Subject: Folding cargo drone for short deliveries

Hello,

We run delivery flights for building sites, power companies and mountain huts, and want a folding drone with six rotors that carries 15 kg slung under its body. We would take 100 a year. Crews depend on it daily, so this is a premium product: reliability comes before price.

Our flight permits cover machines with 1000 mm between diagonally opposite rotors. With everything turning, it must fit the 1.6 m square opening of our landing boxes. One person lifts it out of the van, so keep it under 15 kg with its battery and without cargo. The van's shelves are 500 mm apart. It should fold by hand, without tools or loose parts, and stand on its own gear when folded.

Empty, it should fly for 45 minutes. Loaded hops take up to 10 minutes, at up to 15 m/s. Our chargers serve 44.4 V lithium packs. One person in the field must be able to change the battery without tools, and will certainly pick things up by whatever handle the battery has.

It works outdoors in rain and dust, from -20 to +60 °C. We often land beside steel masts, where a compass cannot be trusted, and it must still hold its heading.

We make our own cargo rack and sling, and will fit them to M4 threads wherever you put these. The release needs 12 V at 3 A. Our camera gimbal weighs little, has a foot with two M3 screws 24 mm apart, and needs to be kept from the rotors' vibration.

We understand that you have a general machine shop and electronics assembly, with the usual suppliers for castings, composites, plastics, rubber, sheet metal, printing and finishing.

Please tell us what you propose, and where you see risks.

Kind regards,
Head of flight operations

## Design

**What six rotors must lift**

I allow 13 kg for the drone with its battery, so it takes off at 28 kg. That is 275 N, or 46 N a rotor in hover. For gusts I want about twice that from all six together, and more from any single one.

The 1000 mm between rotors is the first difficulty. On a regular hexagon the neighbours stand 500 mm apart, which allows propellers of about 480 mm if they may not overlap. Ideal hover power falls as diameter rises, so 578 mm propellers need about a sixth less (480/578 = 0.83). Side by side, they would need a wheelbase near 1200 mm and would sweep almost 1.8 m. I therefore let them overlap: pods stand upright and inverted in turn, with the blade planes 103 mm apart at the hubs. Neighbours are 395 mm apart along each side, and the nose and tail stay open. The rotors also alternate in hand, so that their torques cancel. The overlap costs some thrust in the lower rotors, which only flight will show.

**Motor and blade**

At 6900 rpm a rotor gives 118 N and takes 3.2 N m. Thrust and torque go with speed squared, so hover at 46 N needs 4300 rpm and 1.24 N m. A direct-drive outrunner with a 55 x 14 mm stator is rated at 1.4 N m and peaks at 3.2, so full speed is for bursts only. A gearbox would allow a smaller motor, but adds a wearing part to each of six drives. Two 10 x 22 x 6 bearings carry the shaft. The upper one is held in both directions, so one motor serves both upright and inverted pods.

The speed controller sits in the pod, on the finned cover. In the body it would heat a crowded space and send three heavy phase leads through each hinge. Now two power leads and a signal lead pass.

A blade pulls 2.6 kN at full speed. Twelve hundred a year, in two hands, justify moulds, and glass-filled PPS repeats its shape and weight well. The root's eye is 10 mm thick around a 10 mm bore, with about 90 mm² beside the bore: 29 MPa on average. I estimate 97 MPa at the bore's edge, still to be tested. The blade's axis rises toward the tip, so that the pull works against the lift's bending.

**An arm that folds and has no play**

Full thrust bends the arm by 118 N x 0.228 m = 27 N m at the hinge, and by 33 N m at the body's clamp. A 28.575 x 1.5 mm tube has a section modulus of 821 mm³, so the tube sees 41 MPa there. I choose 7075. Carbon would save about 0.4 kg over all 2.3 m of arm and frame tube, but these tubes are clamped, dowelled and drilled, which aluminium takes without inserts.

The hinge pin lies 17.5 mm under the tube's axis, so thrust closes the joint. The faces meet at the crown, 34 mm above the pin, which is pulled with 27/0.034 = 0.8 kN. A lever latch would be quicker, but wear would leave it loose. A screwed collar has a taper that wedges the joint tight and can run on 2.5 mm as it wears. Five and a quarter turns free it, and it stays on the arm. Disc springs on the pin brake the falling arm.

The arm's plug sits in the hinge, so a damaged arm comes off there. Dowels set each pod's angle, so no rotor is aligned by eye. The arms droop by 2°.

**A body around the battery**

The battery could hang under the belly, but the cargo belongs there. On top, it would stand high above the rotors. I drop it upright through the middle, where its weight is central and no blade passes over it. Four frame tubes make a rectangle around it, joined by six milled clamps between two routed 3 mm plates, 33 mm apart. A moulded shell would need large tools for 100 bodies. The plates are phenolic laminate: carbon is stiffer, but it conducts, and would detune the radio's flat antennas, which are stuck under the bottom plate.

The rack's M4 threads are in the corner clamps, at 136 x 257 mm, so cargo pulls on the frame and not on the plate. They straddle the pack, which ends 213 mm above the ground.

Two satellite antennas stand 392 mm apart on the centre line and give heading without a compass. The gimbal's foot hangs on four rubber dampers under the nose.

**Energy, and getting it in and out**

Hover at full load takes 1.24 N m x 450 rad/s = 558 W at the shaft, or 14 A a rotor at 90 % efficiency. Twelve 22 Ah cells in series give 44.4 V, and 22/84 h is 15.7 minutes. Empty, the current falls with weight to the power 1.5, to 27 A, which gives 49 minutes to a flat pack. The cells must hold 81 Wh in 0.104 L, or 780 Wh/L, which only the best semi-solid cells reach.

The pack can give 240 A for ten seconds, 40 A a rotor. That allows about 94 N each, or twice the loaded weight.

The pack drops into a flared guide and two spring bolts snap over it. To remove it, one hand lifts while the other draws the rear bolt and then the front one. The front one catches only after 2.5 mm of lift, where the rear bolt can no longer snap back. People will lift the whole drone by the pack's strap, which isn't in the model yet, so the lid must take 13 kg, and the latch the 9.3 kg that hang below the pack. Each of the lid's two printed strap bars then bears 64 N over 27 mm. At the lid's own 3 mm that would be 26 MPa, which leaves too little for a jerk on a hot day. A rib on top makes each bar 6 mm thick, which quarters the stress to 6.4 MPa. It stands upward, as the battery's circuit board lies close beneath, and runs on 6 mm past both ends of the bar. The rear bolt, which takes the latch's load alone, still needs its sum. The case, lid and guide are printed in PA12, since 100 a year do not pay for moulds.

The power board has a 60 A fuse for each arm and a fused outlet for the payload's 12 V, 3 A regulator.

**Two legs**

One splayed leg a side holds a skid. The skids are 410 mm apart and foam-ended. If the weight of all 28 kg comes on one foam sleeve, 275 N acts at its middle, 164 mm from the skid's fitting. That is 45 N m on a 14.3 x 1.5 mm tube, or about 257 MPa, half of what 7075 bears; the rest is for impact.

**Building and repairing it**

Lower clamps, guide and electronics go on the bottom plate. Tubes and leads are laid in from above, then the upper clamps and top plate close over them. Arms are built on the bench, plugged in and pinned. Propellers, battery and latches come last. Taking off the top plate opens all the avionics.

**Check against the request**

- 15 kg cargo: the thrust is there by calculation, 94 N a rotor for 46 N; loaded flight to be tested.
- Wheelbase: met, 999 of 1000 mm. Swept area: met, 1.42 x 1.34 m in 1.6 m square.
- Mass: met by estimate, 13 of 15 kg. Height: met, 429 of 500 mm, open or folded.
- Folding: the arms fold without tools or loose parts, and the pods clear the ground by 47 mm as it stands on its skids. The diagonal between rotors shrinks to about 565 mm. The three inverted propellers stay across their arms, 578 mm wide, and may need turning clear of each other and of the pods beside them. Places for these blades, which reach the ground if they turn down, have yet to be drawn. Stowing all six is to be tested.
- 45 minutes empty: to be tested, with little in hand and dependent on the cells: 45 minutes take 92 % of the charge (45/49), and cold cells give less. A larger pack, for which the mass limit leaves 2 kg, has to be calculated. 10 minutes loaded: to be tested, about 16 expected from a pack below 19 °C (55 - 15.7 x 2.3). A warmer one reaches the 55 °C limit sooner: after 10 minutes from 32 °C, and earlier above that.
- 15 m/s: to be tested, together with blade fatigue.
- 44.4 V pack: met, 12 x 3.7 V. Changed without tools by one person: the bolts allow it, but the strap must be added first. The chargers need a lead that fits its connector.
- M4 threads: met, four at 37 N each. 12 V at 3 A: met by the regulator's rating. Gimbal foot: met, two M3 threads 24 mm apart. Damping to be tested.
- Heading beside steel: to be tested.
- Rain, dust, -20 to +60 °C: to be tested, but +60 °C is not met with a pack as hot as the air. The speed controllers are sealed in their pods, but the body's sides are open and rely on cased units and varnished boards, whose varnish is still to be specified. The closed battery has no cooling, and only reports its temperature. Such cells are usually limited to about 60 °C, and at a guessed 1.5 mΩ each, 84 A heats them with 11 W, or by 23 K in ten minutes (274 g at 1 J/gK). Packs must therefore be kept cool until take-off. The flight controller must be set to land the drone when its pack reaches 55 °C, which leaves two minutes of loaded flight (5 K at 2.3 K a minute), and to refuse a hop that would take it there: ten loaded minutes need a pack below 32 °C (55 - 23). Hot air lowers that, and the cells' resistance is a guess, so how cool is to be measured. The customer must say whether crews can cool packs; if not, the pack needs cells rated for more heat.
- Price: not costed. Reliability in daily use: not shown; the lives of blades, bearings and hinges, and the effect of a stopped rotor, must be established before release.

One clearance needs watching: the inverted side rotor's tips pass the leg by 9 mm. A bent leg must ground the drone, and I still have to work out how far blade and leg bend under load.

I will not release the drone to crews until the packs' heating is measured and the flight controller's limits are set by it.

design.py (build123d, millimetres) builds the pieces and their assembly, and ends with product, the parts list, where each made piece names the folder of its shop programs. Its other words: bodies: what moves as one, the first standing still; joins: how the copies of a body hold; joints: a tree, each at 0 in the pose drawn; stops: copies that meet at the end of a range; springs: their two ends; cables: drawn only; order: each copy with the way it comes from, and how far; show: about six seconds of the product at work; carries: the load of its use; yearly: how many are made in a year; spec: the ratings, loads, sizes and flows of such a product; drives: what moves each axis; tools: tool points with their payload; balances: it walks, flies, swims or balances; tolerances: datums, sizes and fits that matter, by piece. Part 1 of 4:

FILE: design.py
"""Folding cargo hexacopter, 1000 mm wheelbase, 15 kg payload."""

import math
from functools import cache

from build123d import *


# Fasteners
M3_CLEAR, M3_HEAD, M3_SINK, M3_DEPTH, M4_CLEAR = 3.4, 6, 6.8, 7.5, 4.5
TAPPING_PILOT, DOWEL_D, DOWEL_L = 2.3, 3, 5
LEAD_IN, TUBE_LEAD_IN = 0.5, 0.4                # chamfers of sockets and of tube ends

# Body plates
MID_Z = 340.5                                   # middle of the body above the floor
PLATE_T, HALF_GAP = 3, 16.5
TOP_Z, BOTTOM_Z = MID_Z + HALF_GAP + PLATE_T, MID_Z - HALF_GAP - PLATE_T
PLATE_QUARTER = [(116.5, 102), (139.5, 167.5), (106, 201), (68, 188), (41, 210)]
PLATE_R, PLATE_TAB = 6, (280, 60)
TOP_OPENING, BOTTOM_OPENING, OPENING_R = (125.5, 90), (125.5, 83), 2.5
LEAD_HOLE_D, LEAD_HOLE_Y = 7, 192

# Tube frame and its clamps
TUBE_D, TUBE_WALL, CLAMP_BORE = 28.575, 1.5, 28.6
FRAME_X, FRAME_Y, FRAME_SHORT = 93.5, 154, 24   # the frame tubes stop short of each junction
LONG_TUBE_L, CROSS_TUBE_L = 2 * (FRAME_Y - FRAME_SHORT), 2 * (FRAME_X - FRAME_SHORT)
PORT_D, PORT_Y, PORT_BORE, PORT_LIP = 16, 72, 12, (19, 1)       # cable ports in the long tubes, lined with grommets
SLIT, FLANGE_Z, POST_D = 1, 9, 6.5
ARM_HUMP_R, FRAME_HUMP_R = 16.4, 16
CORNER_FACE, SIDE_FACE, ROOT_GRIP = 40, 46.5, 32
ROOT_DOWEL_X = ROOT_GRIP / 2                    # a dowel in each lower clamp sets the root tube's roll and depth
CORNER_HALF = [(CORNER_FACE, 23.3), (-28.5, 60.5), (-62, 27), (-42.5, 7.5)]
OUTER_POSTS, INNER_POST = [(23.8, 26), (2.7, 28.6), (-17, 46.5), (-47.8, 18)], (-35.8, 0)
CORNER_POSTS = [*OUTER_POSTS, INNER_POST]
RACK_POST_D = 9                                 # the lower clamps' inner posts are tapped M4 for the cargo rack or sling
CORNER_SCREWS = [(34.5, 18.8), (-25.8, 52.8), (-52.8, 25.8)]
WING_L, WELL_R, WELL_Z, WELL_BOSS_R, CHANNEL_R = 63, 16, 15.3, 20, 6     # cable well and channel
SIDE_HALF = [(SIDE_FACE, 23), (22.5, 23), (22.5, 32), (-24.5, 32)]
SIDE_POSTS = [(-20.2, 12), (17, 23), (33, 18.5)]
SIDE_SCREWS = [(41.8, 18.5), (24.5, 18.5), (-19.5, 26)]
SIDE_WEBS, WEB_Z = [(SIDE_POSTS[1], (0, 23)), (SIDE_POSTS[2], (33, 0))], 14.5        # from a post to the hump beside it; as wide as the post
CLAMP_SEAT_Z = 5.5                              # under the clamp screws' heads

# Arms
ARM_DROP = 2                                    # degrees below level
FACE_TO_PIN, PIN_TO_ROTOR, PIN_DROP = 55, 228, 17.5
GLUE_BORE = 28.7
FORK_R, FORK_BACK, FORK_SEAT, FORK_FRONT, FORK_WAY_R = 17, -25, -7.5, 7, 13
NOSE_FROM, NOSE_TO, NOSE_R, NOSE_TIP_R, NOSE_BORE_R = 10.5, 20.5, 19.4, 18.2, 14.6   # locking taper
NOSE_FLAT = 16.5                                # flats leave 120 degrees of taper, so that the collar wedges the nose down
LUG_R, SLOT_W, TONGUE_W, TONGUE_R, SLOT_BACK, GUSSET_TOE = 7, 14.3, 10.3, 5, 5.5, 3
EYE_FLAT, SPUR = 1.7, (3, 6.3)                  # the tongue's spur meets the web between the lugs when the arm hangs
TAKE_UP = 2.5                                   # the collar can run on this far, so that its taper always wedges
TONGUE_END = NOSE_FROM - TAKE_UP
RIB_PAD_W, RIB_END_Z, RIB_TOP_Z, RIB_FLOOR_Z, RIB_GROOVE, RIB_PITCH = 14, 17.6, 19.4, 16.4, 2.5, 4.1
WEB_SLOT, WEB_PITCH, WEB_FLOOR, WEB_LOW = 1.7, 2.8, 15.4, -11.5
PIN_D, PIN_HALF, PIN_THREAD, NUT_POCKET_AF, DOWEL_X, DOWEL_HOLE = 5, 12, 6.2, 7.4, -19, 3.1
# The pin's head presses three nested disc springs, the tongue and a fibre washer against the far lug: 950 N, and 1.9 N m of friction
DISC_OD, DISC_ID, DISC_T, DISC_CONE, DISCS, DISC_ROOM = 10, 5.2, 0.5, 0.25, 3, 1.55
PIN_SEAT, FIBRE_T = TONGUE_W / 2 + DISC_ROOM, (SLOT_W - TONGUE_W) / 2
PIN_TOP, PIN_SLOT, HEAD_POCKET_D = 16, (1.2, 1.5), 8           # the pin's head runs in one lug, and its nut fills the other's pocket
PIN_PLAY, RELIEF_D, PIN_SHOULDER = 0.05, 3, 10.5               # the thread's relief runs from the shoulder to the nut
THREAD_D, THREAD_PITCH, SLEEVE_FROM, SLEEVE_TO, OUTER_FROM = 36, 2, 7.3, 39.8, 9
SLEEVE_DOWEL_X = 15                             # under the collar
COLLAR_R, COLLAR_RIM_R, COLLAR_TO, COLLAR_LIP, COLLAR_END_R, COLLAR_BORE = 21.25, 22.5, 46.5, SLEEVE_TO + TAKE_UP, 17.5, 29
COLLAR_RELIEF, RING_X, RING_GROOVE_D, RING_GROOVE_W = 39.2, 44.4, 31, 2
FLUTES, FLUTE_STEP, FLUTE_R, FLUTE_DEPTH, FLUTE_FROM = 9, 11, 1.6, 0.55, 13.5
LEAD_DS, LEAD_YS, LEAD_ZS = (3.4, 3.4, 2.2), (4.4, -4.4, 0), (5.5, 5.5, -2.5)        # plus, minus and signal, as they leave the pod
GUARD_FROM, GUARD_L, GUARD_BORE, INSERT_D = 7.5, 5.5, 20, 25.3          # a rounded ring keeps the leads off the tube's mouth
ARM_PLUG, ARM_PLUG_X, ARM_PLUG_NOSE = (18, 9, 16), -23, 7      # the arm unplugs in its folded hinge
PLUG_END, SOCKET_END = ARM_PLUG_X + ARM_PLUG[2], ARM_PLUG_X - ARM_PLUG[2]
# Two screws draw a hood over the plug; it locks the plug, and squeezes a grommet round the leads. Its tab stands out of the fork, to pull it by
GROMMET_T, GROMMET_ROOM, HOOD_WALL, HOOD_BACK, HOOD_EAR, HOOD_SCREW, HOOD_TAB = 3, 2.4, 1.2, 4.6, 4, 8, (7, 1.8, 12)
HOOD_END = PLUG_END + GROMMET_ROOM + HOOD_BACK
HOOD_SCREWS = [(-HOOD_SCREW, 0), (HOOD_SCREW, 0)]
COLLAR_TURNS, COLLAR_OFF = 5.25, 10             # turns that free the hinge, and that take the collar off its thread

# Pods: z along the rotor, 0 on the tube's axis, x outward
POD_R, NECK_HALF, NECK_END, POD_SEAT, POD_BLEND = 31.2, 17.5, -82, -44, 14
LAMP_R, LAMP_HALF, LAMP_TOP = 44, 20.5, 11
EAR_X, EAR_L, EAR_HALF, EAR_Z = -70, 20.5, 22.7, 6
EAR_SCREWS = [(x, y) for x in (-76, -64.5) for y in (-19, 19)]
COVER_SCREWS = [(-31, -14), (-31, 14), (36.5, -15), (36.5, 15)]
BASE_TOP, NECK_TOP, NECK_FLAT, NECK_FOOT, NECK_RAMP = 14, 16.3, 9.5, 15.8, 5
POD_DOWEL_X, POD_DOWEL = -56, (2, 4)            # a dowel in the neck's hole sets the rotor upright or inverted on its tube
ROOM_R, ROOM_NECK, ROOM_LAMP, LENS_X, ROOM_TOP, ROOM_FLOOR = 27.5, 9, 8, 40, 7, -7
POD_SLIT, GASKET_T = 0.4, 1                     # each half stands off the middle, so that the screws grip the tube and squeeze the gasket
DECK_Z, DECK_R, DECK_HOLE, PILOT_Z, DRAIN_W = 10.5, 28.5, 19, 9.1, 3.4
PHASE_R, PHASE_PIN_D, PHASE_SOCKET = 23.2, 3.5, (5, 8)         # the stator's three pins enter sockets on the controller as the pod is closed
PHASE_HOLES = [(PHASE_R * math.cos(math.radians(a)), PHASE_R * math.sin(math.radians(a))) for a in (-30, 0, 30)]
PHASE_HOLE_D, PHASE_SLEEVE, PHASE_TAIL = 4.3, 0.5, (2, 4)      # each pin floats on its winding's tail, in a silicone sleeve that seals the deck
PHASE_PEG, PHASE_PEG_HOLE = (2.5, 1.4), 2.7     # each socket stands on a land, and its peg is reflowed in a plated hole and ends inside the board
VENT, VENT_HOLE, VENT_PATCH = (-PHASE_R, 0), 2, (6, 0.3)       # the controller's room breathes through a membrane under the bell
TUBE_SEAL, TUBE_SEAL_T, TUBE_SEAL_ROOM = (28.5, 24), 3, 2      # closed-cell foam on the potting shell's spigot, squeezed by a third between its flange and the pod
COVER_Z, FIN_FLOOR, FIN_SLOT, FIN_PITCH, FIN_FIRST, FIN_COUNT, SPINE = -15, -9, 2.5, 4.3, -25.5, 14, 1.5
SHORT_FINS, SHORT_FIN_Y = 2, 9.5                # slots that end short of the cover's screws
NECK_FIN_Z, NECK_FIN_Y, NECK_FIN_FIRST, NECK_FIN_COUNT, COVER_SHOULDER = -11, 14.5, -77.5, 9, -37
STUDS, STUD_SIZE, STUD_Z, COVER_SEAT_Z = [(-4, -13), (-4, 13)], (6.1, 6), -17.5, -7
LENS_HALF, LENS_H = 13, 12.7 + POD_SLIT
PAD_T, PAD_SEAT, BOARD_T, ESC_R = 0.5, 0.4, 1.6, 26.5
ESC_Z = ROOM_FLOOR + PAD_SEAT
ESC_TAIL, ESC_TAIL_HALF = -132, 8.3             # the link capacitors stand on a tail inside the tube
CAN_XS, CAN_SIZE = [-51 - 11.1 * k for k in range(6)], (10, 12.5)
ESC_NOSE, ESC_NOSE_HALF = 38.5, 6
ESC_POLES, ESC_POLE_HOLE, ESC_SIGNAL = [(-116, y) for y in LEAD_YS[:2]], 3, (-122.5, 0)
# The tail is potted in a shell, which its flange and an O-ring hold in the tube. The tube itself may get wet, and drains under the shell's end
SHELL_D, SHELL_BORE, SHELL_ROOM, SHELL_FLANGE, SHELL_END_T, SHELL_FLAT = 25.1, 22, (ESC_Z - 0.2, 9.5), (28.3, 1.2), 6, 11.4
SHELL_MOUTH, SHELL_SEAT, SHELL_FLOOR = POD_SEAT - 2 * POD_SLIT, POD_SEAT - TUBE_SEAL_ROOM, ESC_TAIL - 0.5
SHELL_END, SHELL_RING_X, SHELL_RING, SHELL_GROOVE, TUBE_DRAIN = SHELL_FLOOR - SHELL_END_T, SHELL_FLOOR - SHELL_END_T / 2, (22, 2), (22.4, 2.7), 3

# Motors
BEARING_ID, BEARING_OD, BEARING_W = 10, 22, 6   # 6900-2RS, with C3 play
# The upper outer ring is fixed between the hub's lip and a bonded spacer; the lower one slides, and a wave spring preloads both
WAVE_OD, WAVE_ID, WAVE_T, WAVE_ROOM = 21.6, 18, 0.3, 1.6
HUB_FOOT, HUB_TOP, HUB_D, HUB_FLANGE_D, HUB_FLANGE_Z, HUB_STEP_D, HUB_LIP_D = 9.5, 34, 28, 41, 15, 31, 19.5
BEARING_TOP = 32.5
SPACER_L = BEARING_TOP - HUB_FOOT - 2 * BEARING_W
MOTOR_SCREW_R = 17.5
MOTOR_SCREWS = [(MOTOR_SCREW_R * math.cos(math.radians(a)), MOTOR_SCREW_R * math.sin(math.radians(a))) for a in (45, 135, 225, 315)]
STATOR_D, STATOR_Z, STACK, SLOTS, POLES, AIR_GAP = 55, 18, 14, 24, 28, 0.3
COIL_END = 2.5
KEY_Z, KEY_FROM, KEYWAY = 22, 11.5, (2.1, 16)   # a dowel in the hub keys the stator, which is bonded with a retaining compound for 180 C
RING_OD, RING_ID, RING_Z, CAP_Z, BELL_TOP, CAP_D = 62.4, 59.4, 15.5, 34.5, 39.5, 63.2
CAP_SPIGOT_Z, CAP_ROOF, CAP_BOSS_D = 32.2, 37, 13.5
# The cap is a radial fan: air comes in at the seam under the flux ring, passes the windings, and leaves in the band round the cap
VANES, VANE_FROM, VANE_Z, CHANNEL_W, CHANNEL_FROM = 12, 22, 35.3, 9.6, 20
SHAFT_END, SHAFT_HEAD_D, SHAFT_HEAD_H, END_WASHER_T = 9.8, 13, 1.5, 1.5

# Propellers
PIVOT_X, ROOT_R, ROOT_T, WASHER_T, BUSH_D = 23.5, 9.5, 10, 0.5, 10
PROP_SEAT, PROP_SHELF, SHELF_HALF, STOP_HALF, HUB_PLATE_T, WAIST = 46, 44.5, 12, 3.5, 2.66, 8
# The screw clamps plate, bush and hub metal to metal; a wave washer in the room that the bush leaves gives the blade 0.12 N m of friction
PIVOT_WAVE, BUSH_SPIGOT, BUSH_SUNK, BUSH_PLAY, BUSH_SHORT, BUSH_BORE, BUSH_LEAD_IN = 0.7, 6, 1.5, 0.05, 0.3, 4.1, 0.3
BLADE_Z, HUB_PLATE_Z = PROP_SEAT + WASHER_T + ROOT_T / 2, PROP_SEAT + 2 * WASHER_T + ROOT_T + PIVOT_WAVE
POST_TOP = HUB_PLATE_Z - BUSH_SHORT
PROP_SCREWS = [(x, y) for x in (-6, 6) for y in (-7.5, 7.5)]
PILOT_TOP = BELL_TOP + SHAFT_HEAD_H + 0.3       # the shaft's head centres the hub
PROP_PITCH = 203
BLADE_CAMBER, EYE_R, ROOT_END, ROOT_DRAFT, SHANK_T, EYE_FILLET = 0.03, 10.5, 12, 2, 5, 1.2
# radius, trailing edge, leading edge, thickness, share of the pitch, height of the pitch axis; it rises from the eye, so that the pull cancels the lift's moment there
BLADE_ROWS = [(PIVOT_X + ROOT_END, -EYE_R, EYE_R, SHANK_T, 0, 0), (38, -10.8, 10.7, SHANK_T, 0.04, 0), (45, -14, 12.5, 5.1, 0.3, 0.2), (55, -18.5, 15, 4.9, 0.65, 0.4), (65, -21, 16.5, 4.5, 0.85, 0.5),
              (78, -22, 18, 4.2, 1, 0.7), (100, -21.3, 19.7, 4, 1, 1), (130, -19.8, 21.5, 3.7, 1, 1.5), (165, -17, 22.5, 3.3, 1, 2), (200, -14.5, 22.5, 2.9, 1, 2.5),
              (235, -12, 20, 2.5, 1, 3), (260, -10, 16, 2.1, 1, 3.3), (276, -8.5, 11.5, 1.8, 1, 3.5), (289, -7, 7, 1.5, 1, 3.7)]

# Landing gear
SKID_X, SKID_D, SKID_L, SPLAY = 205, 14.287, 496, 19
FOAM_D, FOAM_FROM, FOAM_L, FOAM_EDGE = 36.5, 100, 153, 3
SKID_Z = FOAM_D / 2
LEG_D, LEG_BORE, LEG_FOOT, LEG_HEAD = 22.225, 22.3, -8.5, 16      # the tube reaches past the skid's axis, and stops short of the plate
LEG_SPAN = (BOTTOM_Z - SKID_Z) / math.cos(math.radians(SPLAY))
LEG_L = LEG_SPAN - LEG_FOOT - LEG_HEAD
LEG_TOP_X = SKID_X - LEG_SPAN * math.sin(math.radians(SPLAY))
TEE_D, TEE_TOP, TEE_END, TEE_R, SKID_BORE = 25, 53, -13, 6, 14.4
SOCKET_W, SOCKET_L, SOCKET_FLANGE, SOCKET_BOLT = 23, 46, 4, 32
SPIGOT_D, SPIGOT_BORE = 19, 13                  # the leg is bonded and bolted over a spigot, which leaves the side rotor its room
SOCKET_X, SOCKET_HALF, SOCKET_BLEND = (-25.5, 39), 28, 5

# Battery: z = 0 on the top plate
CASE_W, CASE_D, CASE_TOP, CASE_BOTTOM, CASE_WALL, FACE_WALL = 122.4, 80, 47, -147, 2.4, 2
FOOT_LEAD_IN, CASE_DRAINS = 2, [(x, y) for x in (-56, 56) for y in (-30, 30)]
DRAIN_NOTCH = (5, 10)                           # the floor pad's corners are cut away, and leave the drains open
LIP_Y, LIP_T, END_LIP, RELIEF = 48, 2.5, 1, (1.6, 0.6, 9)
# The rear bolt holds the pack. The front one is a catch 2.5 higher: lifted that far, the lip keeps the rear bolt open, so one hand lifts and one unlatches
LEDGE_HALF, LEDGE_TOPS, RAMP_L = 2.5, {1: 2.8, -1: 0.5}, 12
KEY_X, KEY_W, KEY_Y = -51.5, 3, 43              # a rib on the rear face lets the pack in one way round only
HEX_PITCH, HEX_ROW, HEX_HALF, HEX_SIDE, HEX_FIRST, HEX_DEPTH, HEX_R = 36, 27.7, 13.5, 5.7, 31.5, 0.8, 1.5
HEX_FIELD = (49.7, -135.5, 36.3)
LID_T, LID_DEEP, STRAP_X, STRAP_SLOT = 3, 7.5, (41, 51), (4.4, 27)
STRAP_RIB_L, STRAP_RIB_H = 39, 3                # a rib on each strap bar doubles its thickness, as people lift the whole drone by it
LID_SCREW_Y, LID_SCREW_Z, LID_LUG = 26, 39, (7.1, 10, 11.5)
LID_GASKET_T, LID_SEAT = 1.5, CASE_TOP - LID_T - 1               # the lid squeezes a foam gasket by a third
# Semi-solid cells, each between foam pads: it swells by 8 % where it stands, before the foam is down to half
CELLS, CELL_T, CELL_W, CELL_H, CELL_Y, FLOOR_PAD_T, SIDE_PAD_T, EDGE_PAD_T = 12, 8.4, 72, 172, -1, 1.5, 1.3, 1.2
CELL_PITCH, CELL_Z = CELL_T + SIDE_PAD_T, CASE_BOTTOM + CASE_WALL + FLOOR_PAD_T
CELL_TOP, CELL_XS = CELL_Z + CELL_H, [(k - (CELLS - 1) / 2) * CELL_PITCH for k in range(CELLS)]
# The tabs have a bow of slack, pass the slots of two combs, and are folded on copper links and laser-welded from above
TAB_W, TAB_T, TAB_Y, TAB_BOW, TAB_FOLD = 20, 0.3, 14, 1.8, 4.6
COMB_FOOT, COMB_T, COMB_HALF, COMB_SLOT, COMB_RIB = 3, 1.2, (58.3, 35.5), 1.2, 1.2
LINK_W, LINK_T, LINK_Z, TAB_END = 8.6, 1.52, CELL_TOP + COMB_FOOT + COMB_T, TAB_Y + TAB_W / 2
# The management board is screwed on studs in the string's end bars, and the socket's strips are screwed on top of it
TERMINAL_X, TERMINAL_Y, TERMINAL_D, BAR_W, STUD_HEAD, STUD_RIBS, STUD_L, SPRING_WASHER = 30, 30.5, 8, 8.5, (7, 0.5), 4.08, 9.5, (9, 4.3, 1)
BMS_Z, BMS_XS, BMS_HALF, BMS_PARTS, BMS_BUSH = CELL_TOP + 7.5, (-35, 51), 35, (66, 48, 5), 3
BMS_TOP = BMS_Z + BOARD_T
BUTTON, BUTTON_Z, BUTTON_TAIL_Y, BUTTON_TAIL_Z = (16, 16, 0.6), 31, -6, BMS_Z + BOARD_T / 2       # the on/off key faces the side whose rotor runs low
# The pack carries the recessed socket. The plug floats on grommets, and its blades have more play than the guide
PLUG_X, PLUG_W, PLUG_H, PLUG_Y, PLUG_BACK, PLUG_CUPS = 35, 36, 10, 43, 58, [(-4.75, 54), (4.75, 54)]
CONTACT, CONTACT_X, CONTACT_PLAY = (10, 2, 11), 7, 0.4
# Place and length of CAN high, CAN low and enable: the CAN pair makes after the blades, and enable in the last 2 mm
SIGNAL_PIN_D, SIGNAL_TIP, SIGNAL_PINS = 1, 0.3, {(-15, -1.2): 8, (-15, 1.6): 8, (15, 0): 2.5}
JACK_Y, JACK_H, JACK_BOSS_W = 46.2, 17, 39
# Two copper strips are soldered to the socket on the bench, and run up channels in the rear wall behind an insulating barrier
STRIP_W, STRIP_T, STRIP_R, STRIP_LAP, STRIP_XS = 14, 1.21, 1.5, 14, (PLUG_X - 8.5, PLUG_X + 8.5)
DUCT, DUCT_PITCH, BARRIER_T = (17, 1.5), 18.5, 0.5
STUD_PLACES, STRIP_PLACES = [(x, -TERMINAL_Y) for x in (-TERMINAL_X, TERMINAL_X)], [(x, TERMINAL_Y) for x in STRIP_XS]
MOUNT_X, MOUNT_Y, MOUNT_HOLE, MOUNT_H, EYELET_D, EYELET_FLANGE = 14, 50.5, 6, 5, 4.2, 0.6
GUIDE_PLAY, GUIDE_RELIEF, GUIDE_PAD, GUIDE_WALL, GUIDE_TOP = 0.3, 1, 7, 2, 8        # pads in the corners hold the pack, under a flared mouth
GUIDE_HOLES, GUIDE_POST, GUIDE_TIE = [(x, y) for x in (-60, 60) for y in (-47, 47)], 7.5, (6, 4.5)     # a screw behind each pad, and a tie round the plug
LATCH_FROM, LATCH_TO, LATCH_W, LATCH_T, BARREL_W, BARREL_H, BARREL_TO = 48.6, 68, 30, 2.5, 7.6, 8.6, 72
LATCH_SCREW_X, LATCH_SCREW_YS = 11.5, (52.5, 62)
LATCH_SCREWS = [(x, y) for x in (-LATCH_SCREW_X, LATCH_SCREW_X) for y in LATCH_SCREW_YS]
BOLT_D, BOLT_Z, BOLT_TIP, BOLT_L, BOLT_THROW, BOLT_KNOB, BOLT_FLOOR = 4, 5, 45.2, 15, 3.5, 58, 71       # the tips stand outside the opening
KNOB, KNOB_BUSH_D, KNOB_BUSH_L, KNOB_SLOT = (7, 6), 3, 2.5, 3.2  # the knob screws down on a bush, which runs in the housing's slot

# Antennas, gimbal mount and avionics
ANTENNA_Y, MAST_D, MAST_H, ANTENNA_D, ANTENNA_H, ANTENNA_RING = 196, 27.5, 22.6, 21, 46, (26, 6)
MAST_SCREW_X, MAST_BORE, MAST_ROOF = 9.5, 12, 3
SMA_D, SMA_PITCH, SMA_HOLE, SMA_L, SMA_AF, SMA_NUT_T = 6.35, 0.706, 6.5, 11, 8, 2       # each antenna screws on a 1/4-36 SMA bulkhead socket in its mast
DAMPERS = [(x, y) for x in (-22, 22) for y in (-192, -149)]
DAMPER_Y, DAMPER_HOLE, DAMPER_GAP, DAMPER_PLATE, DAMPER_PLATE_T = -170.5, 7.5, 6, (58, 57), 2
SHOE, SHOE_SCREW_X, SHOE_WAY = (34, 44, 4), 12.5, (16, 2)
PAYLOAD_SOCKET, PAYLOAD_X, PAYLOAD_HOLE = (7.5, 24, 4), 21, 6
AERIAL, AERIAL_Y = (44, 8, 0.6), 204            # the radio's flat antennas, under nose and tail and outside the ring of tubes
DAMPER_Z = BOTTOM_Z - DAMPER_GAP - DAMPER_PLATE_T
FLOOR_Z = MID_Z - HALF_GAP
JACK_Z = FLOOR_Z + PLUG_H + 0.5 - TOP_Z
PDB_SIZE, PDB_Y, PDB_STAND = (100, 54), 97, 4
PDB_HOLES = [(x, y) for x in (-28, 28) for y in (-22.5, 22.5)]
PDB_Z = FLOOR_Z + PDB_STAND
PDB_ARM_X, PDB_ARM_YS, PDB_POLES, PDB_SIGNAL_X = 45.5, (-17, 0, 17), 3.75, 37.5      # the arms' leads: front, side, rear
PDB_INLETS, PDB_INLET_HOLE, PDB_LINK, PDB_PACK_LINK = [(10, -8), (24, -8)], 5.5, (0, 22), (18, -22)
PDB_PAYLOAD, REGULATOR, REGULATOR_AT, REGULATOR_TAPE = (-19, -21.5), (38, 16, 20), (-37, 60), 1        # the payload's own supply
VOLTS, HOVER_AMPS, ROTOR_AMPS, PACK_AMPS = 44.4, 14, 56, 240       # a rotor in loaded hover and at its peak, and the cells' limit
FULL_RPM, FULL_THRUST, BLADE_PULL, PAYLOAD_KG = 6900, 118, 2600, 15
UNIT_PAD = (30, 44, 2)
UNITS = {"Flight controller": (0, -96), "RTK receiver": (-45, -80), "Radio": (45, -80)}

UP, DOWN = (Align.CENTER, Align.CENTER, Align.MIN), (Align.CENTER, Align.CENTER, Align.MAX)


def both_sides(points):
    """The points and their mirror images across the x axis."""
    return [(x, s * y) for x, y in points for s in ((1, -1) if y else (1,))]


def closed(half):
    """An outline that is symmetric about the x axis."""
    return [*half, *[(x, -y) for x, y in reversed(half)]]


def outline(points, radius=0, plane=Plane.XY):
    with BuildSketch(plane) as sketch:
        with BuildLine():
            Polyline(*points, close=True)
        make_face()
        if radius:
            fillet(sketch.vertices(), radius)
    return sketch.sketch


def rod(radius, start, end):
    """A cylinder from one point to another."""
    way = Vector(end) - Vector(start)
    return Solid.make_cylinder(radius, way.length, Plane(start, z_dir=way))


def block(x, y, z):
    """A box between two values on each axis."""
    return Solid.make_box(abs(x[1] - x[0]), abs(y[1] - y[0]), abs(z[1] - z[0]), Plane((min(x), min(y), min(z))))


def turned(profile):
    """A body of revolution about z from (radius, z) corners."""
    with BuildPart() as part:
        revolve(outline(profile, plane=Plane.XZ), Axis.Z)
    return part.part


def tube(d, wall, length, lead_in=0):
    with BuildPart() as part:
        with BuildSketch():
            Circle(d / 2)
            Circle(d / 2 - wall, mode=Mode.SUBTRACT)
        extrude(amount=length)
        if lead_in:
            chamfer(part.edges().filter_by(GeomType.CIRCLE), lead_in)
    return part.part


def mouth(d, place, inward, size=LEAD_IN):
    """The cone that chamfers a bore's mouth."""
    return Solid.make_cone(d / 2 + size, d / 2 - size, 2 * size, Plane(place, z_dir=inward))


# Places: the six arms, from the front left round by the left side
CORNERS = [Pos(sx * FRAME_X, sy * FRAME_Y, MID_Z) * Rot(0, 0, a) for sx, sy, a in ((1, -1, -45), (1, 1, 45), (-1, 1, 135), (-1, -1, 225))]
SIDES = [Pos(FRAME_X, 0, MID_Z), Pos(-FRAME_X, 0, MID_Z) * Rot(0, 0, 180)]
CLAMPS = [CORNERS[0], SIDES[0], CORNERS[1], CORNERS[2], SIDES[1], CORNERS[3]]
FACES = [CORNER_FACE, SIDE_FACE, CORNER_FACE] * 2


def arm_axis(face):
    """The arm's axis in its clamp, from the clamp's outer face."""
    return Pos(face - ROOT_GRIP / 2, 0, 0) * Rot(0, ARM_DROP, 0) * Pos(ROOT_GRIP / 2, 0, 0)


HINGES = [clamp * arm_axis(face) * Pos(FACE_TO_PIN, 0, 0) for clamp, face in zip(CLAMPS, FACES)]
INVERTED = [True, False] * 3
TURNED_OVER = [hinge * Rot(180 * flip, 0, 0) for hinge, flip in zip(HINGES, INVERTED)]
PODS = [arm * Pos(PIN_TO_ROTOR, 0, 0) for arm in TURNED_OVER]
PIVOTS = [pod * Rot(0, 0, a) * Pos(PIVOT_X, 0, 0) for pod in PODS for a in (90, 270)]
LEGS = [Rot(0, 0, a) * Pos(SKID_X, 0, SKID_Z) * Rot(0, -SPLAY, 0) for a in (0, 180)]
LATCHES = [Pos(0, 0, TOP_Z) * Rot(0, 0, a) for a in (0, 180)]
ALONG_X = Rot(0, 90, 0)


def at(place, x=0, y=0, z=0):
    return tuple(round(v, 3) for v in (place * Pos(x, y, z)).position)


def way(place, x=0, y=0, z=0):
    return tuple(round(v, 6) for v in (place * Pos(x, y, z)).position - place.position)


CORNER_HOLES = [at(c, *p)[:2] for c in CORNERS for p in both_sides(CORNER_POSTS)]
BOTTOM_HOLES = [at(c, *p)[:2] for c in CORNERS for p in both_sides(OUTER_POSTS)]
RACK_HOLES = [at(c, *INNER_POST)[:2] for c in CORNERS]
SIDE_TOP_HOLES = [at(c, *p)[:2] for c in SIDES for p in both_sides(SIDE_POSTS[:2])]
SOCKET_HOLES = [at(c, *p)[:2] for c in SIDES for p in both_sides(SIDE_POSTS)]
LATCH_HOLES = [at(c, *p)[:2] for c in LATCHES for p in LATCH_SCREWS]
MAST_HOLES = [(x, y) for y in (-ANTENNA_Y, ANTENNA_Y) for x in (-MAST_SCREW_X, MAST_SCREW_X)]
PLUG_HOLES = [(PLUG_X + x, MOUNT_Y) for x in (-MOUNT_X, MOUNT_X)]
STAND_HOLES = [(x, PDB_Y + y) for x, y in PDB_HOLES]


# ---------------------------------------------------------------- body
def plate_outline():
    return outline(closed([*PLATE_QUARTER, *[(-x, y) for x, y in reversed(PLATE_QUARTER)]]), PLATE_R)


def make_top_plate():
    with BuildPart() as part:
        extrude(plate_outline(), PLATE_T, dir=(0, 0, 1))
        with BuildSketch():
            RectangleRounded(*TOP_OPENING, OPENING_R)
            RectangleRounded(2 * LEDGE_HALF + 4, 2 * LIP_Y + 1, OPENING_R)          # notches for the pack's ramps and socket, under its lips
            with Locations((PLUG_X, JACK_Y / 2)):
                RectangleRounded(JACK_BOSS_W + 4, JACK_Y + 1.2, OPENING_R)
            with Locations(*LATCH_HOLES, *MAST_HOLES):
                Circle(M3_CLEAR / 2)
            with Locations((0, ANTENNA_Y), (0, -ANTENNA_Y)):
                Circle(LEAD_HOLE_D / 2)
        extrude(amount=PLATE_T, mode=Mode.SUBTRACT)
        with Locations(*[(x, y, PLATE_T) for x, y in CORNER_HOLES + SIDE_TOP_HOLES]):
            CounterSinkHole(M3_CLEAR / 2, M3_SINK / 2, counter_sink_angle=90)
    return part.part


def make_bottom_plate():
    with BuildPart() as part:
        with BuildSketch() as plan:
            add(plate_outline())
            RectangleRounded(*PLATE_TAB, 4)
            fillet([v for v in plan.vertices() if abs(abs(v.Y) - PLATE_TAB[1] / 2) < 0.01 and abs(v.X) < PLATE_TAB[0] / 2 - 10], OPENING_R)
            RectangleRounded(*BOTTOM_OPENING, OPENING_R, mode=Mode.SUBTRACT)
            with Locations((KEY_X, KEY_Y / 2)):
                RectangleRounded(KEY_W + 4, KEY_Y + 2, OPENING_R, mode=Mode.SUBTRACT)
            with Locations(*BOTTOM_HOLES, *SOCKET_HOLES, *GUIDE_HOLES, *PLUG_HOLES, *STAND_HOLES, *MAST_HOLES):
                Circle(M3_CLEAR / 2, mode=Mode.SUBTRACT)
            with Locations(*RACK_HOLES):
                Circle(M4_CLEAR / 2, mode=Mode.SUBTRACT)
            with Locations((0, LEAD_HOLE_Y), (0, -LEAD_HOLE_Y)):
                Circle(LEAD_HOLE_D / 2, mode=Mode.SUBTRACT)
            with Locations(*DAMPERS):
                Circle(DAMPER_HOLE / 2, mode=Mode.SUBTRACT)
        extrude(amount=PLATE_T)
    return part.part


def clamp_half(side, plan, face, frames, posts, screws, well, rack=None):
    """Half of a tube junction, above (1) or below (-1) the slit. frames: the axes of the frame tubes."""
    arm = arm_axis(face)
    with BuildPart() as part:
        add(rod(ARM_HUMP_R, (0, 0, 0), (face, 0, 0)))
        for start, end in frames:
            add(rod(FRAME_HUMP_R, start, end))
        add(block((-80, 80), (-80, 80), (side * FLANGE_Z / 2, -side * 20)), mode=Mode.SUBTRACT)
        extrude(outline(plan, 3, Plane.XY.offset(side * SLIT)), FLANGE_Z - SLIT, dir=(0, 0, side))
        with BuildSketch(Plane.XY.offset(side * FLANGE_Z)):
            with Locations(*both_sides(posts)):
                Circle(POST_D / 2)
            if well:
                Circle(WELL_BOSS_R)
            if rack:
                with Locations(rack):
                    Circle(RACK_POST_D / 2)
        extrude(amount=side * (HALF_GAP - FLANGE_Z))
        if not well:
            with BuildSketch(Plane.XY.offset(side * FLANGE_Z)):
                for (x, y), (u, v) in SIDE_WEBS:
                    with Locations(*both_sides([((x + u) / 2, (y + v) / 2)])):
                        Rectangle(abs(x - u) or POST_D, abs(y - v) or POST_D)
            extrude(amount=side * (WEB_Z - FLANGE_Z))
        seat = turned([(0, 2), (CLAMP_BORE / 2, 2), (CLAMP_BORE / 2, -ROOT_GRIP - 1), (CLAMP_BORE / 2 - 2, -face), (0, -face)])
        add(arm * ALONG_X * seat, mode=Mode.SUBTRACT)
        for start, end in frames:
            add(rod(CLAMP_BORE / 2, Vector(start) * 1.1, Vector(end) * 1.1), mode=Mode.SUBTRACT)
        if well:
            Cylinder(WELL_R, 2 * WELL_Z, mode=Mode.SUBTRACT)
            add(rod(CHANNEL_R, (0, 0, 0), (-50, 0, 0)), mode=Mode.SUBTRACT)
        for x, y in both_sides(posts):
            add(rod(1.5, (x, y, side * HALF_GAP), (x, y, side * (HALF_GAP - M3_DEPTH))), mode=Mode.SUBTRACT)
        if side < 0:
            add(rod(DOWEL_D / 2, (face - ROOT_DOWEL_X, 0, 0), (face - ROOT_DOWEL_X, 0, -HALF_GAP)), mode=Mode.SUBTRACT)
        if rack:
            add(rod(2, (*rack, -HALF_GAP), (*rack, M3_DEPTH - HALF_GAP)), mode=Mode.SUBTRACT)
        with Locations(*[(x, y, FLANGE_Z if side > 0 else -SLIT) for x, y in both_sides(screws)]):
            if side > 0:
                CounterBoreHole(M3_CLEAR / 2, M3_HEAD / 2, FLANGE_Z - CLAMP_SEAT_Z, FLANGE_Z)
            else:
                Hole(1.5, FLANGE_Z)
    return part.part


WING = WING_L * math.sqrt(0.5)
CORNER_FRAMES = [((-2, 2 * s, 0), (-WING, WING * s, 0)) for s in (1, -1)]
SIDE_FRAMES = [((0, -SIDE_HALF[-1][1], 0), (0, SIDE_HALF[-1][1], 0))]


def make_upper_corner_clamp():
    return clamp_half(1, closed(CORNER_HALF), CORNER_FACE, CORNER_FRAMES, CORNER_POSTS, CORNER_SCREWS, True)


def make_lower_corner_clamp():
    return clamp_half(-1, closed(CORNER_HALF), CORNER_FACE, CORNER_FRAMES, OUTER_POSTS, CORNER_SCREWS, True, INNER_POST)


def make_upper_side_clamp():
    return clamp_half(1, closed(SIDE_HALF), SIDE_FACE, SIDE_FRAMES, SIDE_POSTS, SIDE_SCREWS, False)


def make_lower_side_clamp():
    return clamp_half(-1, closed(SIDE_HALF), SIDE_FACE, SIDE_FRAMES, SIDE_POSTS, SIDE_SCREWS, False)


LONG_PORTS = [(1, 0), (-1, -PORT_Y)]        # side, and distance from the middle


def make_long_tube():
    with BuildPart() as part:
        add(tube(TUBE_D, TUBE_WALL, LONG_TUBE_L, TUBE_LEAD_IN))
        for side, z in LONG_PORTS:
            add(rod(PORT_D / 2, (0, 0, LONG_TUBE_L / 2 + z), (side * TUBE_D, 0, LONG_TUBE_L / 2 + z)), mode=Mode.SUBTRACT)
    return part.part


def make_port_grommet():
    """Bought; as it sits in the wall of a tube along z."""
    lip_d, lip = PORT_LIP
    with BuildPart() as part:
        add(Pos(0, 0, -lip_d) * tube(TUBE_D + 2 * lip, TUBE_WALL + 2 * lip, 2 * lip_d))
        add(rod(lip_d / 2, (0, 0, 0), (TUBE_D, 0, 0)), mode=Mode.INTERSECT)
        add(Pos(0, 0, -lip_d) * tube(TUBE_D, TUBE_WALL, 2 * lip_d) - rod(PORT_D / 2, (0, 0, 0), (TUBE_D, 0, 0)), mode=Mode.SUBTRACT)
        add(rod(PORT_BORE / 2, (0, 0, 0), (TUBE_D, 0, 0)), mode=Mode.SUBTRACT)
    return part.part


def make_cross_tube():
    return tube(TUBE_D, TUBE_WALL, CROSS_TUBE_L)


# ---------------------------------------------------------------- arms
ROOT_TUBE_L = ROOT_GRIP + FACE_TO_PIN + FORK_SEAT
ROOT_DOWEL = ROOT_GRIP + FACE_TO_PIN + DOWEL_X
OUTER_TUBE_L = PIN_TO_ROTOR + SHELL_SEAT - SHELL_FLANGE[1] - OUTER_FROM
OUTER_DRAIN = PIN_TO_ROTOR + SHELL_END - TUBE_DRAIN / 2 - OUTER_FROM
OUTER_DOWELS = SLEEVE_DOWEL_X - OUTER_FROM, PIN_TO_ROTOR + POD_DOWEL_X - OUTER_FROM
PLUMB = Vector(math.cos(math.radians(ARM_DROP)), 0, math.sin(math.radians(ARM_DROP)))        # straight down, in a root tube's axes


def make_root_tube():
    seat = Vector(0, 0, ROOT_GRIP - ROOT_DOWEL_X)
    with BuildPart() as part:
        add(tube(TUBE_D, TUBE_WALL, ROOT_TUBE_L, TUBE_LEAD_IN))
        add(rod(DOWEL_HOLE / 2, (0, 0, ROOT_DOWEL), (-TUBE_D, 0, ROOT_DOWEL)), mode=Mode.SUBTRACT)
        add(rod(DOWEL_D / 2, seat, seat + PLUMB * TUBE_D), mode=Mode.SUBTRACT)
    return part.part


def make_outer_tube():
    """+x is its underside."""
    inner, outer = OUTER_DOWELS
    with BuildPart() as part:
        add(tube(TUBE_D, TUBE_WALL, OUTER_TUBE_L, TUBE_LEAD_IN))
        for d, z in ((DOWEL_HOLE, inner), (TUBE_DRAIN, OUTER_DRAIN)):
            add(rod(d / 2, (0, 0, z), (TUBE_D, 0, z)), mode=Mode.SUBTRACT)
        add(rod(POD_DOWEL[0] / 2 + 0.05, (TUBE_D, 0, outer), (-TUBE_D, 0, outer)), mode=Mode.SUBTRACT)
    return part.part


def make_cable_grommet():
    with BuildPart() as part:
        with BuildSketch():
            RectangleRounded(ARM_PLUG[1], ARM_PLUG[0], 1)
            for d, y in zip(LEAD_DS, LEAD_YS):
                with Locations((0, y)):
                    Circle(d / 2, mode=Mode.SUBTRACT)
        extrude(amount=GROMMET_T)
    return part.part


def make_lead_guard():
    with BuildPart() as part:
        add(tube(INSERT_D, (INSERT_D - GUARD_BORE) / 2, GUARD_L))
        fillet(part.edges().filter_by(GeomType.CIRCLE), 1.2)
    return part.part


def plug_section(grow=0):
    """Of the arm's connector; two cut corners key it."""
    wide, high = ARM_PLUG[0] / 2 + grow, ARM_PLUG[1] / 2 + grow
    return outline(closed([(high, wide), (2 - high, wide), (-high, wide - 2)]))


def make_socket_holder():
    with BuildPart() as part:
        Cylinder(INSERT_D / 2, ARM_PLUG[2], align=UP)
        chamfer(part.edges().filter_by(GeomType.CIRCLE), LEAD_IN)
        extrude(plug_section(0.1), ARM_PLUG[2], dir=(0, 0, 1), mode=Mode.SUBTRACT)
        with Locations(*HOOD_SCREWS):
            Hole(0.85)
    return part.part


def make_plug_hood():
    """z = 0 on the socket's mouth; its tab is uppermost, on -x."""
    (wide, high), (tab_w, tab_t, reach) = (size + 0.4 for size in ARM_PLUG[:2]), HOOD_TAB
    long, roof = HOOD_END - ARM_PLUG_X, high / 2 + HOOD_WALL
    with BuildPart() as part:
        with BuildSketch():
            RectangleRounded(2 * roof, wide + 2 * HOOD_WALL, 2)
        extrude(amount=long)
        with BuildSketch():
            SlotCenterToCenter(2 * HOOD_SCREW, 5.4)
            with Locations(*HOOD_SCREWS):
                Circle(1.2, mode=Mode.SUBTRACT)
        extrude(amount=HOOD_EAR)
        with BuildSketch(Plane.YZ.offset(-roof)):
            with Locations((0, long + reach / 2 - HOOD_BACK / 2)):
                RectangleRounded(tab_w, reach + HOOD_BACK, 2)
            with Locations((0, long + reach - tab_w / 2)):
                Circle(1.5, mode=Mode.SUBTRACT)
        extrude(amount=tab_t)
        Box(high, wide, long - HOOD_BACK, align=UP, mode=Mode.SUBTRACT)
        with BuildSketch() as way_out:
            SlotCenterToCenter(2 * LEAD_YS[0], LEAD_DS[0] + 1, rotation=90)
        extrude(way_out.sketch, long, mode=Mode.SUBTRACT)
        fillet(part.faces().filter_by(Plane.XY).filter_by_position(Axis.Z, long - 0.1, long + 0.1)[0].inner_wires()[0].edges(), 1.2)
    return part.part


def make_arm_socket():
    """Bought; z = 0 on its mouth."""
    with BuildPart() as part:
        extrude(plug_section(), ARM_PLUG[2], dir=(0, 0, -1))
        extrude(plug_section(-1), ARM_PLUG_NOSE, dir=(0, 0, -1), mode=Mode.SUBTRACT)
    return part.part


def make_arm_plug():
    with BuildPart() as part:
        extrude(plug_section(), ARM_PLUG[2], dir=(0, 0, 1))
        extrude(plug_section(-1), ARM_PLUG_NOSE - 0.5, dir=(0, 0, -1))
        chamfer(part.edges().group_by(Axis.Z)[0], LEAD_IN)
    return part.part

def make_hinge_fork():
    """The fixed half: a socket for the root tube, two lugs, and the nose that the collar wedges."""
    with BuildPart() as part:
        revolve(outline([(FORK_FRONT, 0), (FORK_FRONT, FORK_R), (NOSE_FROM, FORK_R), (NOSE_FROM, NOSE_R), (NOSE_TO, NOSE_TIP_R), (NOSE_TO, 0)]), Axis.X, 180)
        for side in (1, -1):
            add(block((NOSE_FROM, NOSE_TO), (side * NOSE_FLAT, side * 2 * NOSE_R), (0, NOSE_R)), mode=Mode.SUBTRACT)
        add(rod(FORK_R, (FORK_BACK, 0, 0), (FORK_FRONT, 0, 0)))
        with BuildSketch(Plane.XZ):             # lugs and their gusset
            with Locations((0, -PIN_DROP)):
                Circle(LUG_R)
            Polygon((FORK_BACK, 0), (FORK_BACK, -GUSSET_TOE), (-LUG_R, -PIN_DROP), (LUG_R, -PIN_DROP), (LUG_R, 0), align=None)
        extrude(amount=FORK_R, both=True)
        with BuildSketch(Plane.XZ):             # arched ribs
            with BuildLine():
                ThreePointArc((FORK_BACK, RIB_END_Z), ((FORK_BACK + FORK_FRONT) / 2, RIB_TOP_Z), (FORK_FRONT, RIB_END_Z))
                Polyline((FORK_FRONT, RIB_END_Z), (NOSE_FROM, RIB_END_Z), (NOSE_FROM, 10), (FORK_BACK, 10), (FORK_BACK, RIB_END_Z))
            make_face()
        extrude(amount=RIB_PAD_W / 2, both=True)
        with BuildSketch(Plane.XY.offset(RIB_FLOOR_Z)):
            with Locations((FORK_FRONT - 20, 0)), GridLocations(0, RIB_PITCH, 1, 3):
                SlotCenterToCenter(40, RIB_GROOVE)
        extrude(amount=5, mode=Mode.SUBTRACT)
        add(rod(GLUE_BORE / 2, (FORK_BACK, 0, 0), (FORK_SEAT, 0, 0)), mode=Mode.SUBTRACT)
        add(mouth(GLUE_BORE, (FORK_BACK, 0, 0), (1, 0, 0)), mode=Mode.SUBTRACT)
        add(rod(FORK_WAY_R, (FORK_SEAT, 0, 0), (FORK_FRONT, 0, 0)), mode=Mode.SUBTRACT)
        add(rod(NOSE_BORE_R, (FORK_FRONT, 0, 0), (NOSE_TO, 0, 0)), mode=Mode.SUBTRACT)
        add(block((-SLOT_BACK, FORK_FRONT), (-SLOT_W / 2, SLOT_W / 2), (-30, -8)), mode=Mode.SUBTRACT)
        add(block((-LUG_R - 1, 0), (-SLOT_W / 2, SLOT_W / 2), (-30, -PIN_DROP)), mode=Mode.SUBTRACT)
        for side in (1, -1):
            with BuildSketch(Plane.XZ.offset(side * WEB_FLOOR)):
                with Locations((0, WEB_LOW + 12)), GridLocations(WEB_PITCH, 0, 4, 1):
                    SlotOverall(24, WEB_SLOT, rotation=90)
            extrude(amount=side * 3, mode=Mode.SUBTRACT)
        with BuildSketch(Plane.XZ.offset(-PIN_HALF)) as nut:
            with Locations((0, -PIN_DROP)):
                RegularPolygon(NUT_POCKET_AF / 2, 6, major_radius=False)
            fillet(nut.vertices(), 0.9)
        extrude(amount=-6, mode=Mode.SUBTRACT)
        add(rod(HEAD_POCKET_D / 2, (0, 0, -PIN_DROP), (0, -FORK_R, -PIN_DROP)), mode=Mode.SUBTRACT)
        add(rod(PIN_D / 2, (0, -FORK_R, -PIN_DROP), (0, FORK_R, -PIN_DROP)), mode=Mode.SUBTRACT)
        add(rod(DOWEL_D / 2, (DOWEL_X, 0, 0), (DOWEL_X, 0, 21)), mode=Mode.SUBTRACT)
    return part.part


def make_hinge_sleeve():
    """The moving half: a threaded sleeve on the outer tube, a half-round cradle, and the tongue with its stop spur."""
    with BuildPart() as part:
        r = THREAD_D / 2
        revolve(outline([(SLEEVE_FROM, 0), (SLEEVE_FROM, r), (SLEEVE_TO - 1.3, r), (SLEEVE_TO, r - 1.3), (SLEEVE_TO, 0)]), Axis.X)
        add(block((0, NOSE_TO), (-20, 20), (-0.2, 20)), mode=Mode.SUBTRACT)
        with BuildSketch(Plane.XZ):
            with Locations((0, -PIN_DROP)):
                Circle(TONGUE_R)
                turn = 2 * math.atan(EYE_FLAT / TONGUE_R)
                Polygon((0, TONGUE_R), (-TONGUE_R * math.sin(turn), -TONGUE_R * math.cos(turn)), (-EYE_FLAT, -TONGUE_R), (0, -TONGUE_R), (0, -LUG_R), (SPUR[0], -SPUR[1]),
                        (TONGUE_END, PIN_DROP - r - 0.9), (TONGUE_END, TONGUE_R), align=None)
        extrude(amount=TONGUE_W / 2, both=True)
        add(rod(GLUE_BORE / 2, (OUTER_FROM, 0, 0), (SLEEVE_TO, 0, 0)), mode=Mode.SUBTRACT)
        add(mouth(GLUE_BORE, (SLEEVE_TO, 0, 0), (-1, 0, 0)), mode=Mode.SUBTRACT)
        add(rod(DOWEL_D / 2, (SLEEVE_DOWEL_X, 0, 0), (SLEEVE_DOWEL_X, 0, -THREAD_D)), mode=Mode.SUBTRACT)
        add(rod(FORK_WAY_R, (-LUG_R, 0, 0), (OUTER_FROM, 0, 0)), mode=Mode.SUBTRACT)
        add(rod(PIN_D / 2, (0, -TONGUE_W, -PIN_DROP), (0, TONGUE_W, -PIN_DROP)), mode=Mode.SUBTRACT)
    return part.part


COLLAR_OUTSIDE = [(COLLAR_RIM_R, NOSE_FROM), (COLLAR_RIM_R, NOSE_FROM + 1.5), (COLLAR_R, FLUTE_FROM), (COLLAR_R, COLLAR_TO - 4), (COLLAR_END_R, COLLAR_TO)]
FLUTE_ANGLES = [(k - (FLUTES - 1) / 2) * FLUTE_STEP for k in range(FLUTES)]
FLUTE_CIRCLE = COLLAR_R + FLUTE_R - FLUTE_DEPTH


def make_collar():
    """Along z. Its taper wedges the fork's nose, and an O-ring in its lip grips the tube."""
    r, lip, groove = THREAD_D / 2, COLLAR_BORE / 2, RING_GROOVE_W / 2
    with BuildPart() as part:
        add(turned([*COLLAR_OUTSIDE, (lip, COLLAR_TO), (lip, RING_X + groove), (RING_GROOVE_D / 2, RING_X + groove), (RING_GROOVE_D / 2, RING_X - groove), (lip, RING_X - groove),
                    (lip, COLLAR_LIP), (r + 0.2, COLLAR_LIP), (r + 0.2, COLLAR_RELIEF), (r, COLLAR_RELIEF), (r, NOSE_TO + TAKE_UP), (NOSE_TIP_R, NOSE_TO + TAKE_UP), (NOSE_TIP_R, NOSE_TO), (NOSE_R, NOSE_FROM)]))
        with BuildSketch(Plane.XY.offset(FLUTE_FROM + 1)):
            for start in (90, 270):
                with PolarLocations(FLUTE_CIRCLE, FLUTES, start + FLUTE_ANGLES[0], FLUTES * FLUTE_STEP):
                    Circle(FLUTE_R)
        extrude(amount=COLLAR_TO, mode=Mode.SUBTRACT)
    return part.part


def make_hinge_pin():
    """A shoulder bolt: its slotted head runs in one lug and bears on the springs; the hexagon pocket in the other holds the M4 lock nut that sets them."""
    r, end, neck, head = (PIN_D - PIN_PLAY) / 2, PIN_HALF + PIN_THREAD, RELIEF_D / 2, (HEAD_POCKET_D - PIN_PLAY) / 2
    with BuildPart() as part:
        add(turned([(0, -end), (1.5, -end), (2, 0.5 - end), (2, -PIN_HALF), (neck, -PIN_HALF), (neck, -PIN_SHOULDER), (r - 0.3, -PIN_SHOULDER), (r, 0.3 - PIN_SHOULDER),
                    (r, PIN_SEAT), (head - 0.3, PIN_SEAT), (head, PIN_SEAT + 0.3), (head, PIN_TOP - 0.4), (head - 0.4, PIN_TOP), (0, PIN_TOP)]))
        with Locations((0, 0, PIN_TOP)):
            Box(HEAD_POCKET_D + 1, *PIN_SLOT, align=DOWN, mode=Mode.SUBTRACT)
    return part.part


def make_disc_spring():
    """Bought; drawn free."""
    return turned([(DISC_OD / 2, 0), (DISC_OD / 2, DISC_T), (DISC_ID / 2, DISC_CONE + DISC_T), (DISC_ID / 2, DISC_CONE)])


# ---------------------------------------------------------------- pods
@cache
def pod_plan():
    with BuildSketch() as plan:
        Circle(LAMP_R)
        Rectangle(LAMP_R, 2 * LAMP_HALF, align=(Align.MIN, Align.CENTER), mode=Mode.INTERSECT)
        Circle(POD_R)
        Rectangle(-NECK_END, 2 * NECK_HALF, align=(Align.MAX, Align.CENTER))
        fillet([v for v in plan.vertices() if abs(abs(v.Y) - NECK_HALF) < 0.01 and v.X > NECK_END + 1], POD_BLEND)
        fillet([v for v in plan.vertices() if abs(abs(v.Y) - LAMP_HALF) < 0.01 and v.X > 0], 3.3)
    return plan.sketch


@cache
def room_plan():
    """The controller's room, with the passages to the tube and to the lens."""
    with BuildSketch() as plan:
        Circle(ROOM_R)
        Rectangle(-POD_SEAT, 2 * ROOM_NECK, align=(Align.MAX, Align.CENTER))
        RectangleRounded(LENS_X, 2 * ROOM_LAMP, 3.3, align=(Align.MIN, Align.CENTER))
    return plan.sketch


def ear_plan():
    with BuildSketch() as plan:
        with Locations((EAR_X, 0)):
            RectangleRounded(EAR_L, 2 * EAR_HALF, 2)
    return plan.sketch


def make_pod_base():
    """The motor's deck and the upper half of the tube clamp."""
    with BuildPart() as part:
        extrude(pod_plan(), BASE_TOP)
        with BuildSketch(Plane.XY.offset(LAMP_TOP)):
            Rectangle(50, 70, align=(Align.MIN, Align.CENTER))
            Circle(POD_R, mode=Mode.SUBTRACT)
        extrude(amount=5, mode=Mode.SUBTRACT)
        add(block((NECK_END, POD_SEAT + NECK_RAMP), (-30, 30), (EAR_Z, 20)), mode=Mode.SUBTRACT)
        extrude(outline([(-NECK_FOOT, EAR_Z), (NECK_FOOT, EAR_Z), (NECK_FLAT, NECK_TOP), (-NECK_FLAT, NECK_TOP)], plane=Plane.YZ.offset(NECK_END)), POD_SEAT + NECK_RAMP - NECK_END, dir=(1, 0, 0))
        extrude(outline([(POD_SEAT, NECK_TOP), (POD_SEAT + NECK_RAMP, BASE_TOP), (POD_SEAT + NECK_RAMP, NECK_TOP)], plane=Plane.XZ), 20, both=True, mode=Mode.SUBTRACT)
        extrude(ear_plan(), EAR_Z)
        add(rod(CLAMP_BORE / 2, (NECK_END, 0, 0), (POD_SEAT, 0, 0)), mode=Mode.SUBTRACT)
        add(block((NECK_END, LAMP_R), (-40, 40), (0, POD_SLIT)), mode=Mode.SUBTRACT)
        extrude(room_plan(), ROOM_TOP, mode=Mode.SUBTRACT)
        with Locations((0, 0, BASE_TOP)):
            CounterBoreHole(DECK_HOLE / 2, DECK_R, BASE_TOP - DECK_Z)
            Hole(HUB_D / 2, BASE_TOP - PILOT_Z)
            with Locations(*MOTOR_SCREWS):
                Hole(M3_CLEAR / 2)
            with Locations(*EAR_SCREWS):
                Hole(M3_CLEAR / 2)
        add(block((-DRAIN_W / 2, DRAIN_W / 2), (-40, 40), (DECK_Z, BASE_TOP)), mode=Mode.SUBTRACT)
        with Locations(*[(x, y, DECK_Z) for x, y in PHASE_HOLES]):
            CounterSinkHole(PHASE_HOLE_D / 2, PHASE_HOLE_D / 2 + LEAD_IN, DECK_Z, 90)
        with Locations(VENT):
            Hole(VENT_HOLE / 2)
        add(rod(POD_DOWEL[0] / 2, (POD_DOWEL_X, 0, 0), (POD_DOWEL_X, 0, NECK_TOP)), mode=Mode.SUBTRACT)
        for x, y in COVER_SCREWS:
            add(rod(1.5, (x, y, 0), (x, y, M3_DEPTH)), mode=Mode.SUBTRACT)
    return part.part


FIN_XS = [FIN_FIRST + k * FIN_PITCH for k in range(FIN_COUNT)]
SHORT_FIN_XS = [FIN_FIRST - (k + 1) * FIN_PITCH for k in range(SHORT_FINS)]
NECK_FIN_XS = [NECK_FIN_FIRST + k * FIN_PITCH for k in range(NECK_FIN_COUNT)]
BADGE_X, BADGE_D, BADGE_Z = -55, 9, -15.5


def make_pod_cover():
    """The controller's finned floor and the lower half of the tube clamp."""
    with BuildPart() as part:
        extrude(pod_plan(), -COVER_Z, dir=(0, 0, -1))
        add(block((NECK_END, COVER_SHOULDER), (-30, 30), (NECK_FIN_Z, -20)), mode=Mode.SUBTRACT)
        add(rod(NECK_TOP, (NECK_END, 0, 0), (COVER_SHOULDER, 0, 0)))
        add(block((NECK_END, 0), (-30, 30), (0, 20)), mode=Mode.SUBTRACT)
        for xs, start, floor in ((FIN_XS, SPINE, FIN_FLOOR), (NECK_FIN_XS, NECK_FIN_Y, -EAR_Z)):
            with BuildSketch(Plane.XY.offset(floor)):
                with Locations(*both_sides([(x, start + 20) for x in xs])):
                    SlotOverall(40, FIN_SLOT, rotation=90)
            extrude(amount=-12, mode=Mode.SUBTRACT)
        with BuildSketch(Plane.XY.offset(FIN_FLOOR)):
            with Locations(*both_sides([(x, (SPINE + SHORT_FIN_Y) / 2) for x in SHORT_FIN_XS])):
                SlotOverall(SHORT_FIN_Y - SPINE, FIN_SLOT, rotation=90)
        extrude(amount=-12, mode=Mode.SUBTRACT)
        extrude(ear_plan(), EAR_Z, dir=(0, 0, -1))
        with Locations(*[(x, y, FIN_FLOOR) for x, y in STUDS]):
            Box(*STUD_SIZE, FIN_FLOOR - STUD_Z, align=DOWN)
        add(rod(BADGE_D / 2, (BADGE_X, 0, BADGE_Z), (BADGE_X, 0, -20)), mode=Mode.SUBTRACT)
        add(rod(CLAMP_BORE / 2, (NECK_END, 0, 0), (POD_SEAT, 0, 0)), mode=Mode.SUBTRACT)
        add(block((NECK_END, LAMP_R), (-40, 40), (-POD_SLIT, 0)), mode=Mode.SUBTRACT)
        extrude(room_plan(), -ROOM_FLOOR, dir=(0, 0, -1), mode=Mode.SUBTRACT)
        add(block((ROOM_R, LAMP_R), (-ROOM_LAMP, ROOM_LAMP), (ROOM_FLOOR, 0)), mode=Mode.SUBTRACT)
        with BuildSketch():
            with Locations((LENS_X, 0)):
                RectangleRounded(10, 2 * LENS_HALF, 1.7, align=(Align.MIN, Align.CENTER))
        extrude(amount=-LENS_H, mode=Mode.SUBTRACT)
        with Locations(*[(x, y, ROOM_FLOOR) for x, y in STUDS]):
            Cylinder(3, PAD_SEAT, align=UP)
            Hole(1.5)
        with Locations(*EAR_SCREWS):
            Hole(1.5, EAR_Z)
        with Locations(Plane.XY.offset(COVER_Z).rotated((180, 0, 0))), Locations(*COVER_SCREWS):
            CounterBoreHole(M3_CLEAR / 2, M3_HEAD / 2, COVER_SEAT_Z - COVER_Z)
    return part.part


def make_pod_gasket():
    with BuildPart() as part:
        with BuildSketch():
            add(pod_plan())
            with Locations((POD_SEAT, 0)):
                Rectangle(-NECK_END, 2 * POD_R, align=(Align.MAX, Align.CENTER), mode=Mode.SUBTRACT)
            add(room_plan(), mode=Mode.SUBTRACT)
            with Locations(*COVER_SCREWS):
                Circle(M3_CLEAR / 2, mode=Mode.SUBTRACT)
        extrude(amount=GASKET_T)
    return part.part


def make_tube_seal():
    return tube(TUBE_SEAL[0], (TUBE_SEAL[0] - TUBE_SEAL[1]) / 2, TUBE_SEAL_T)
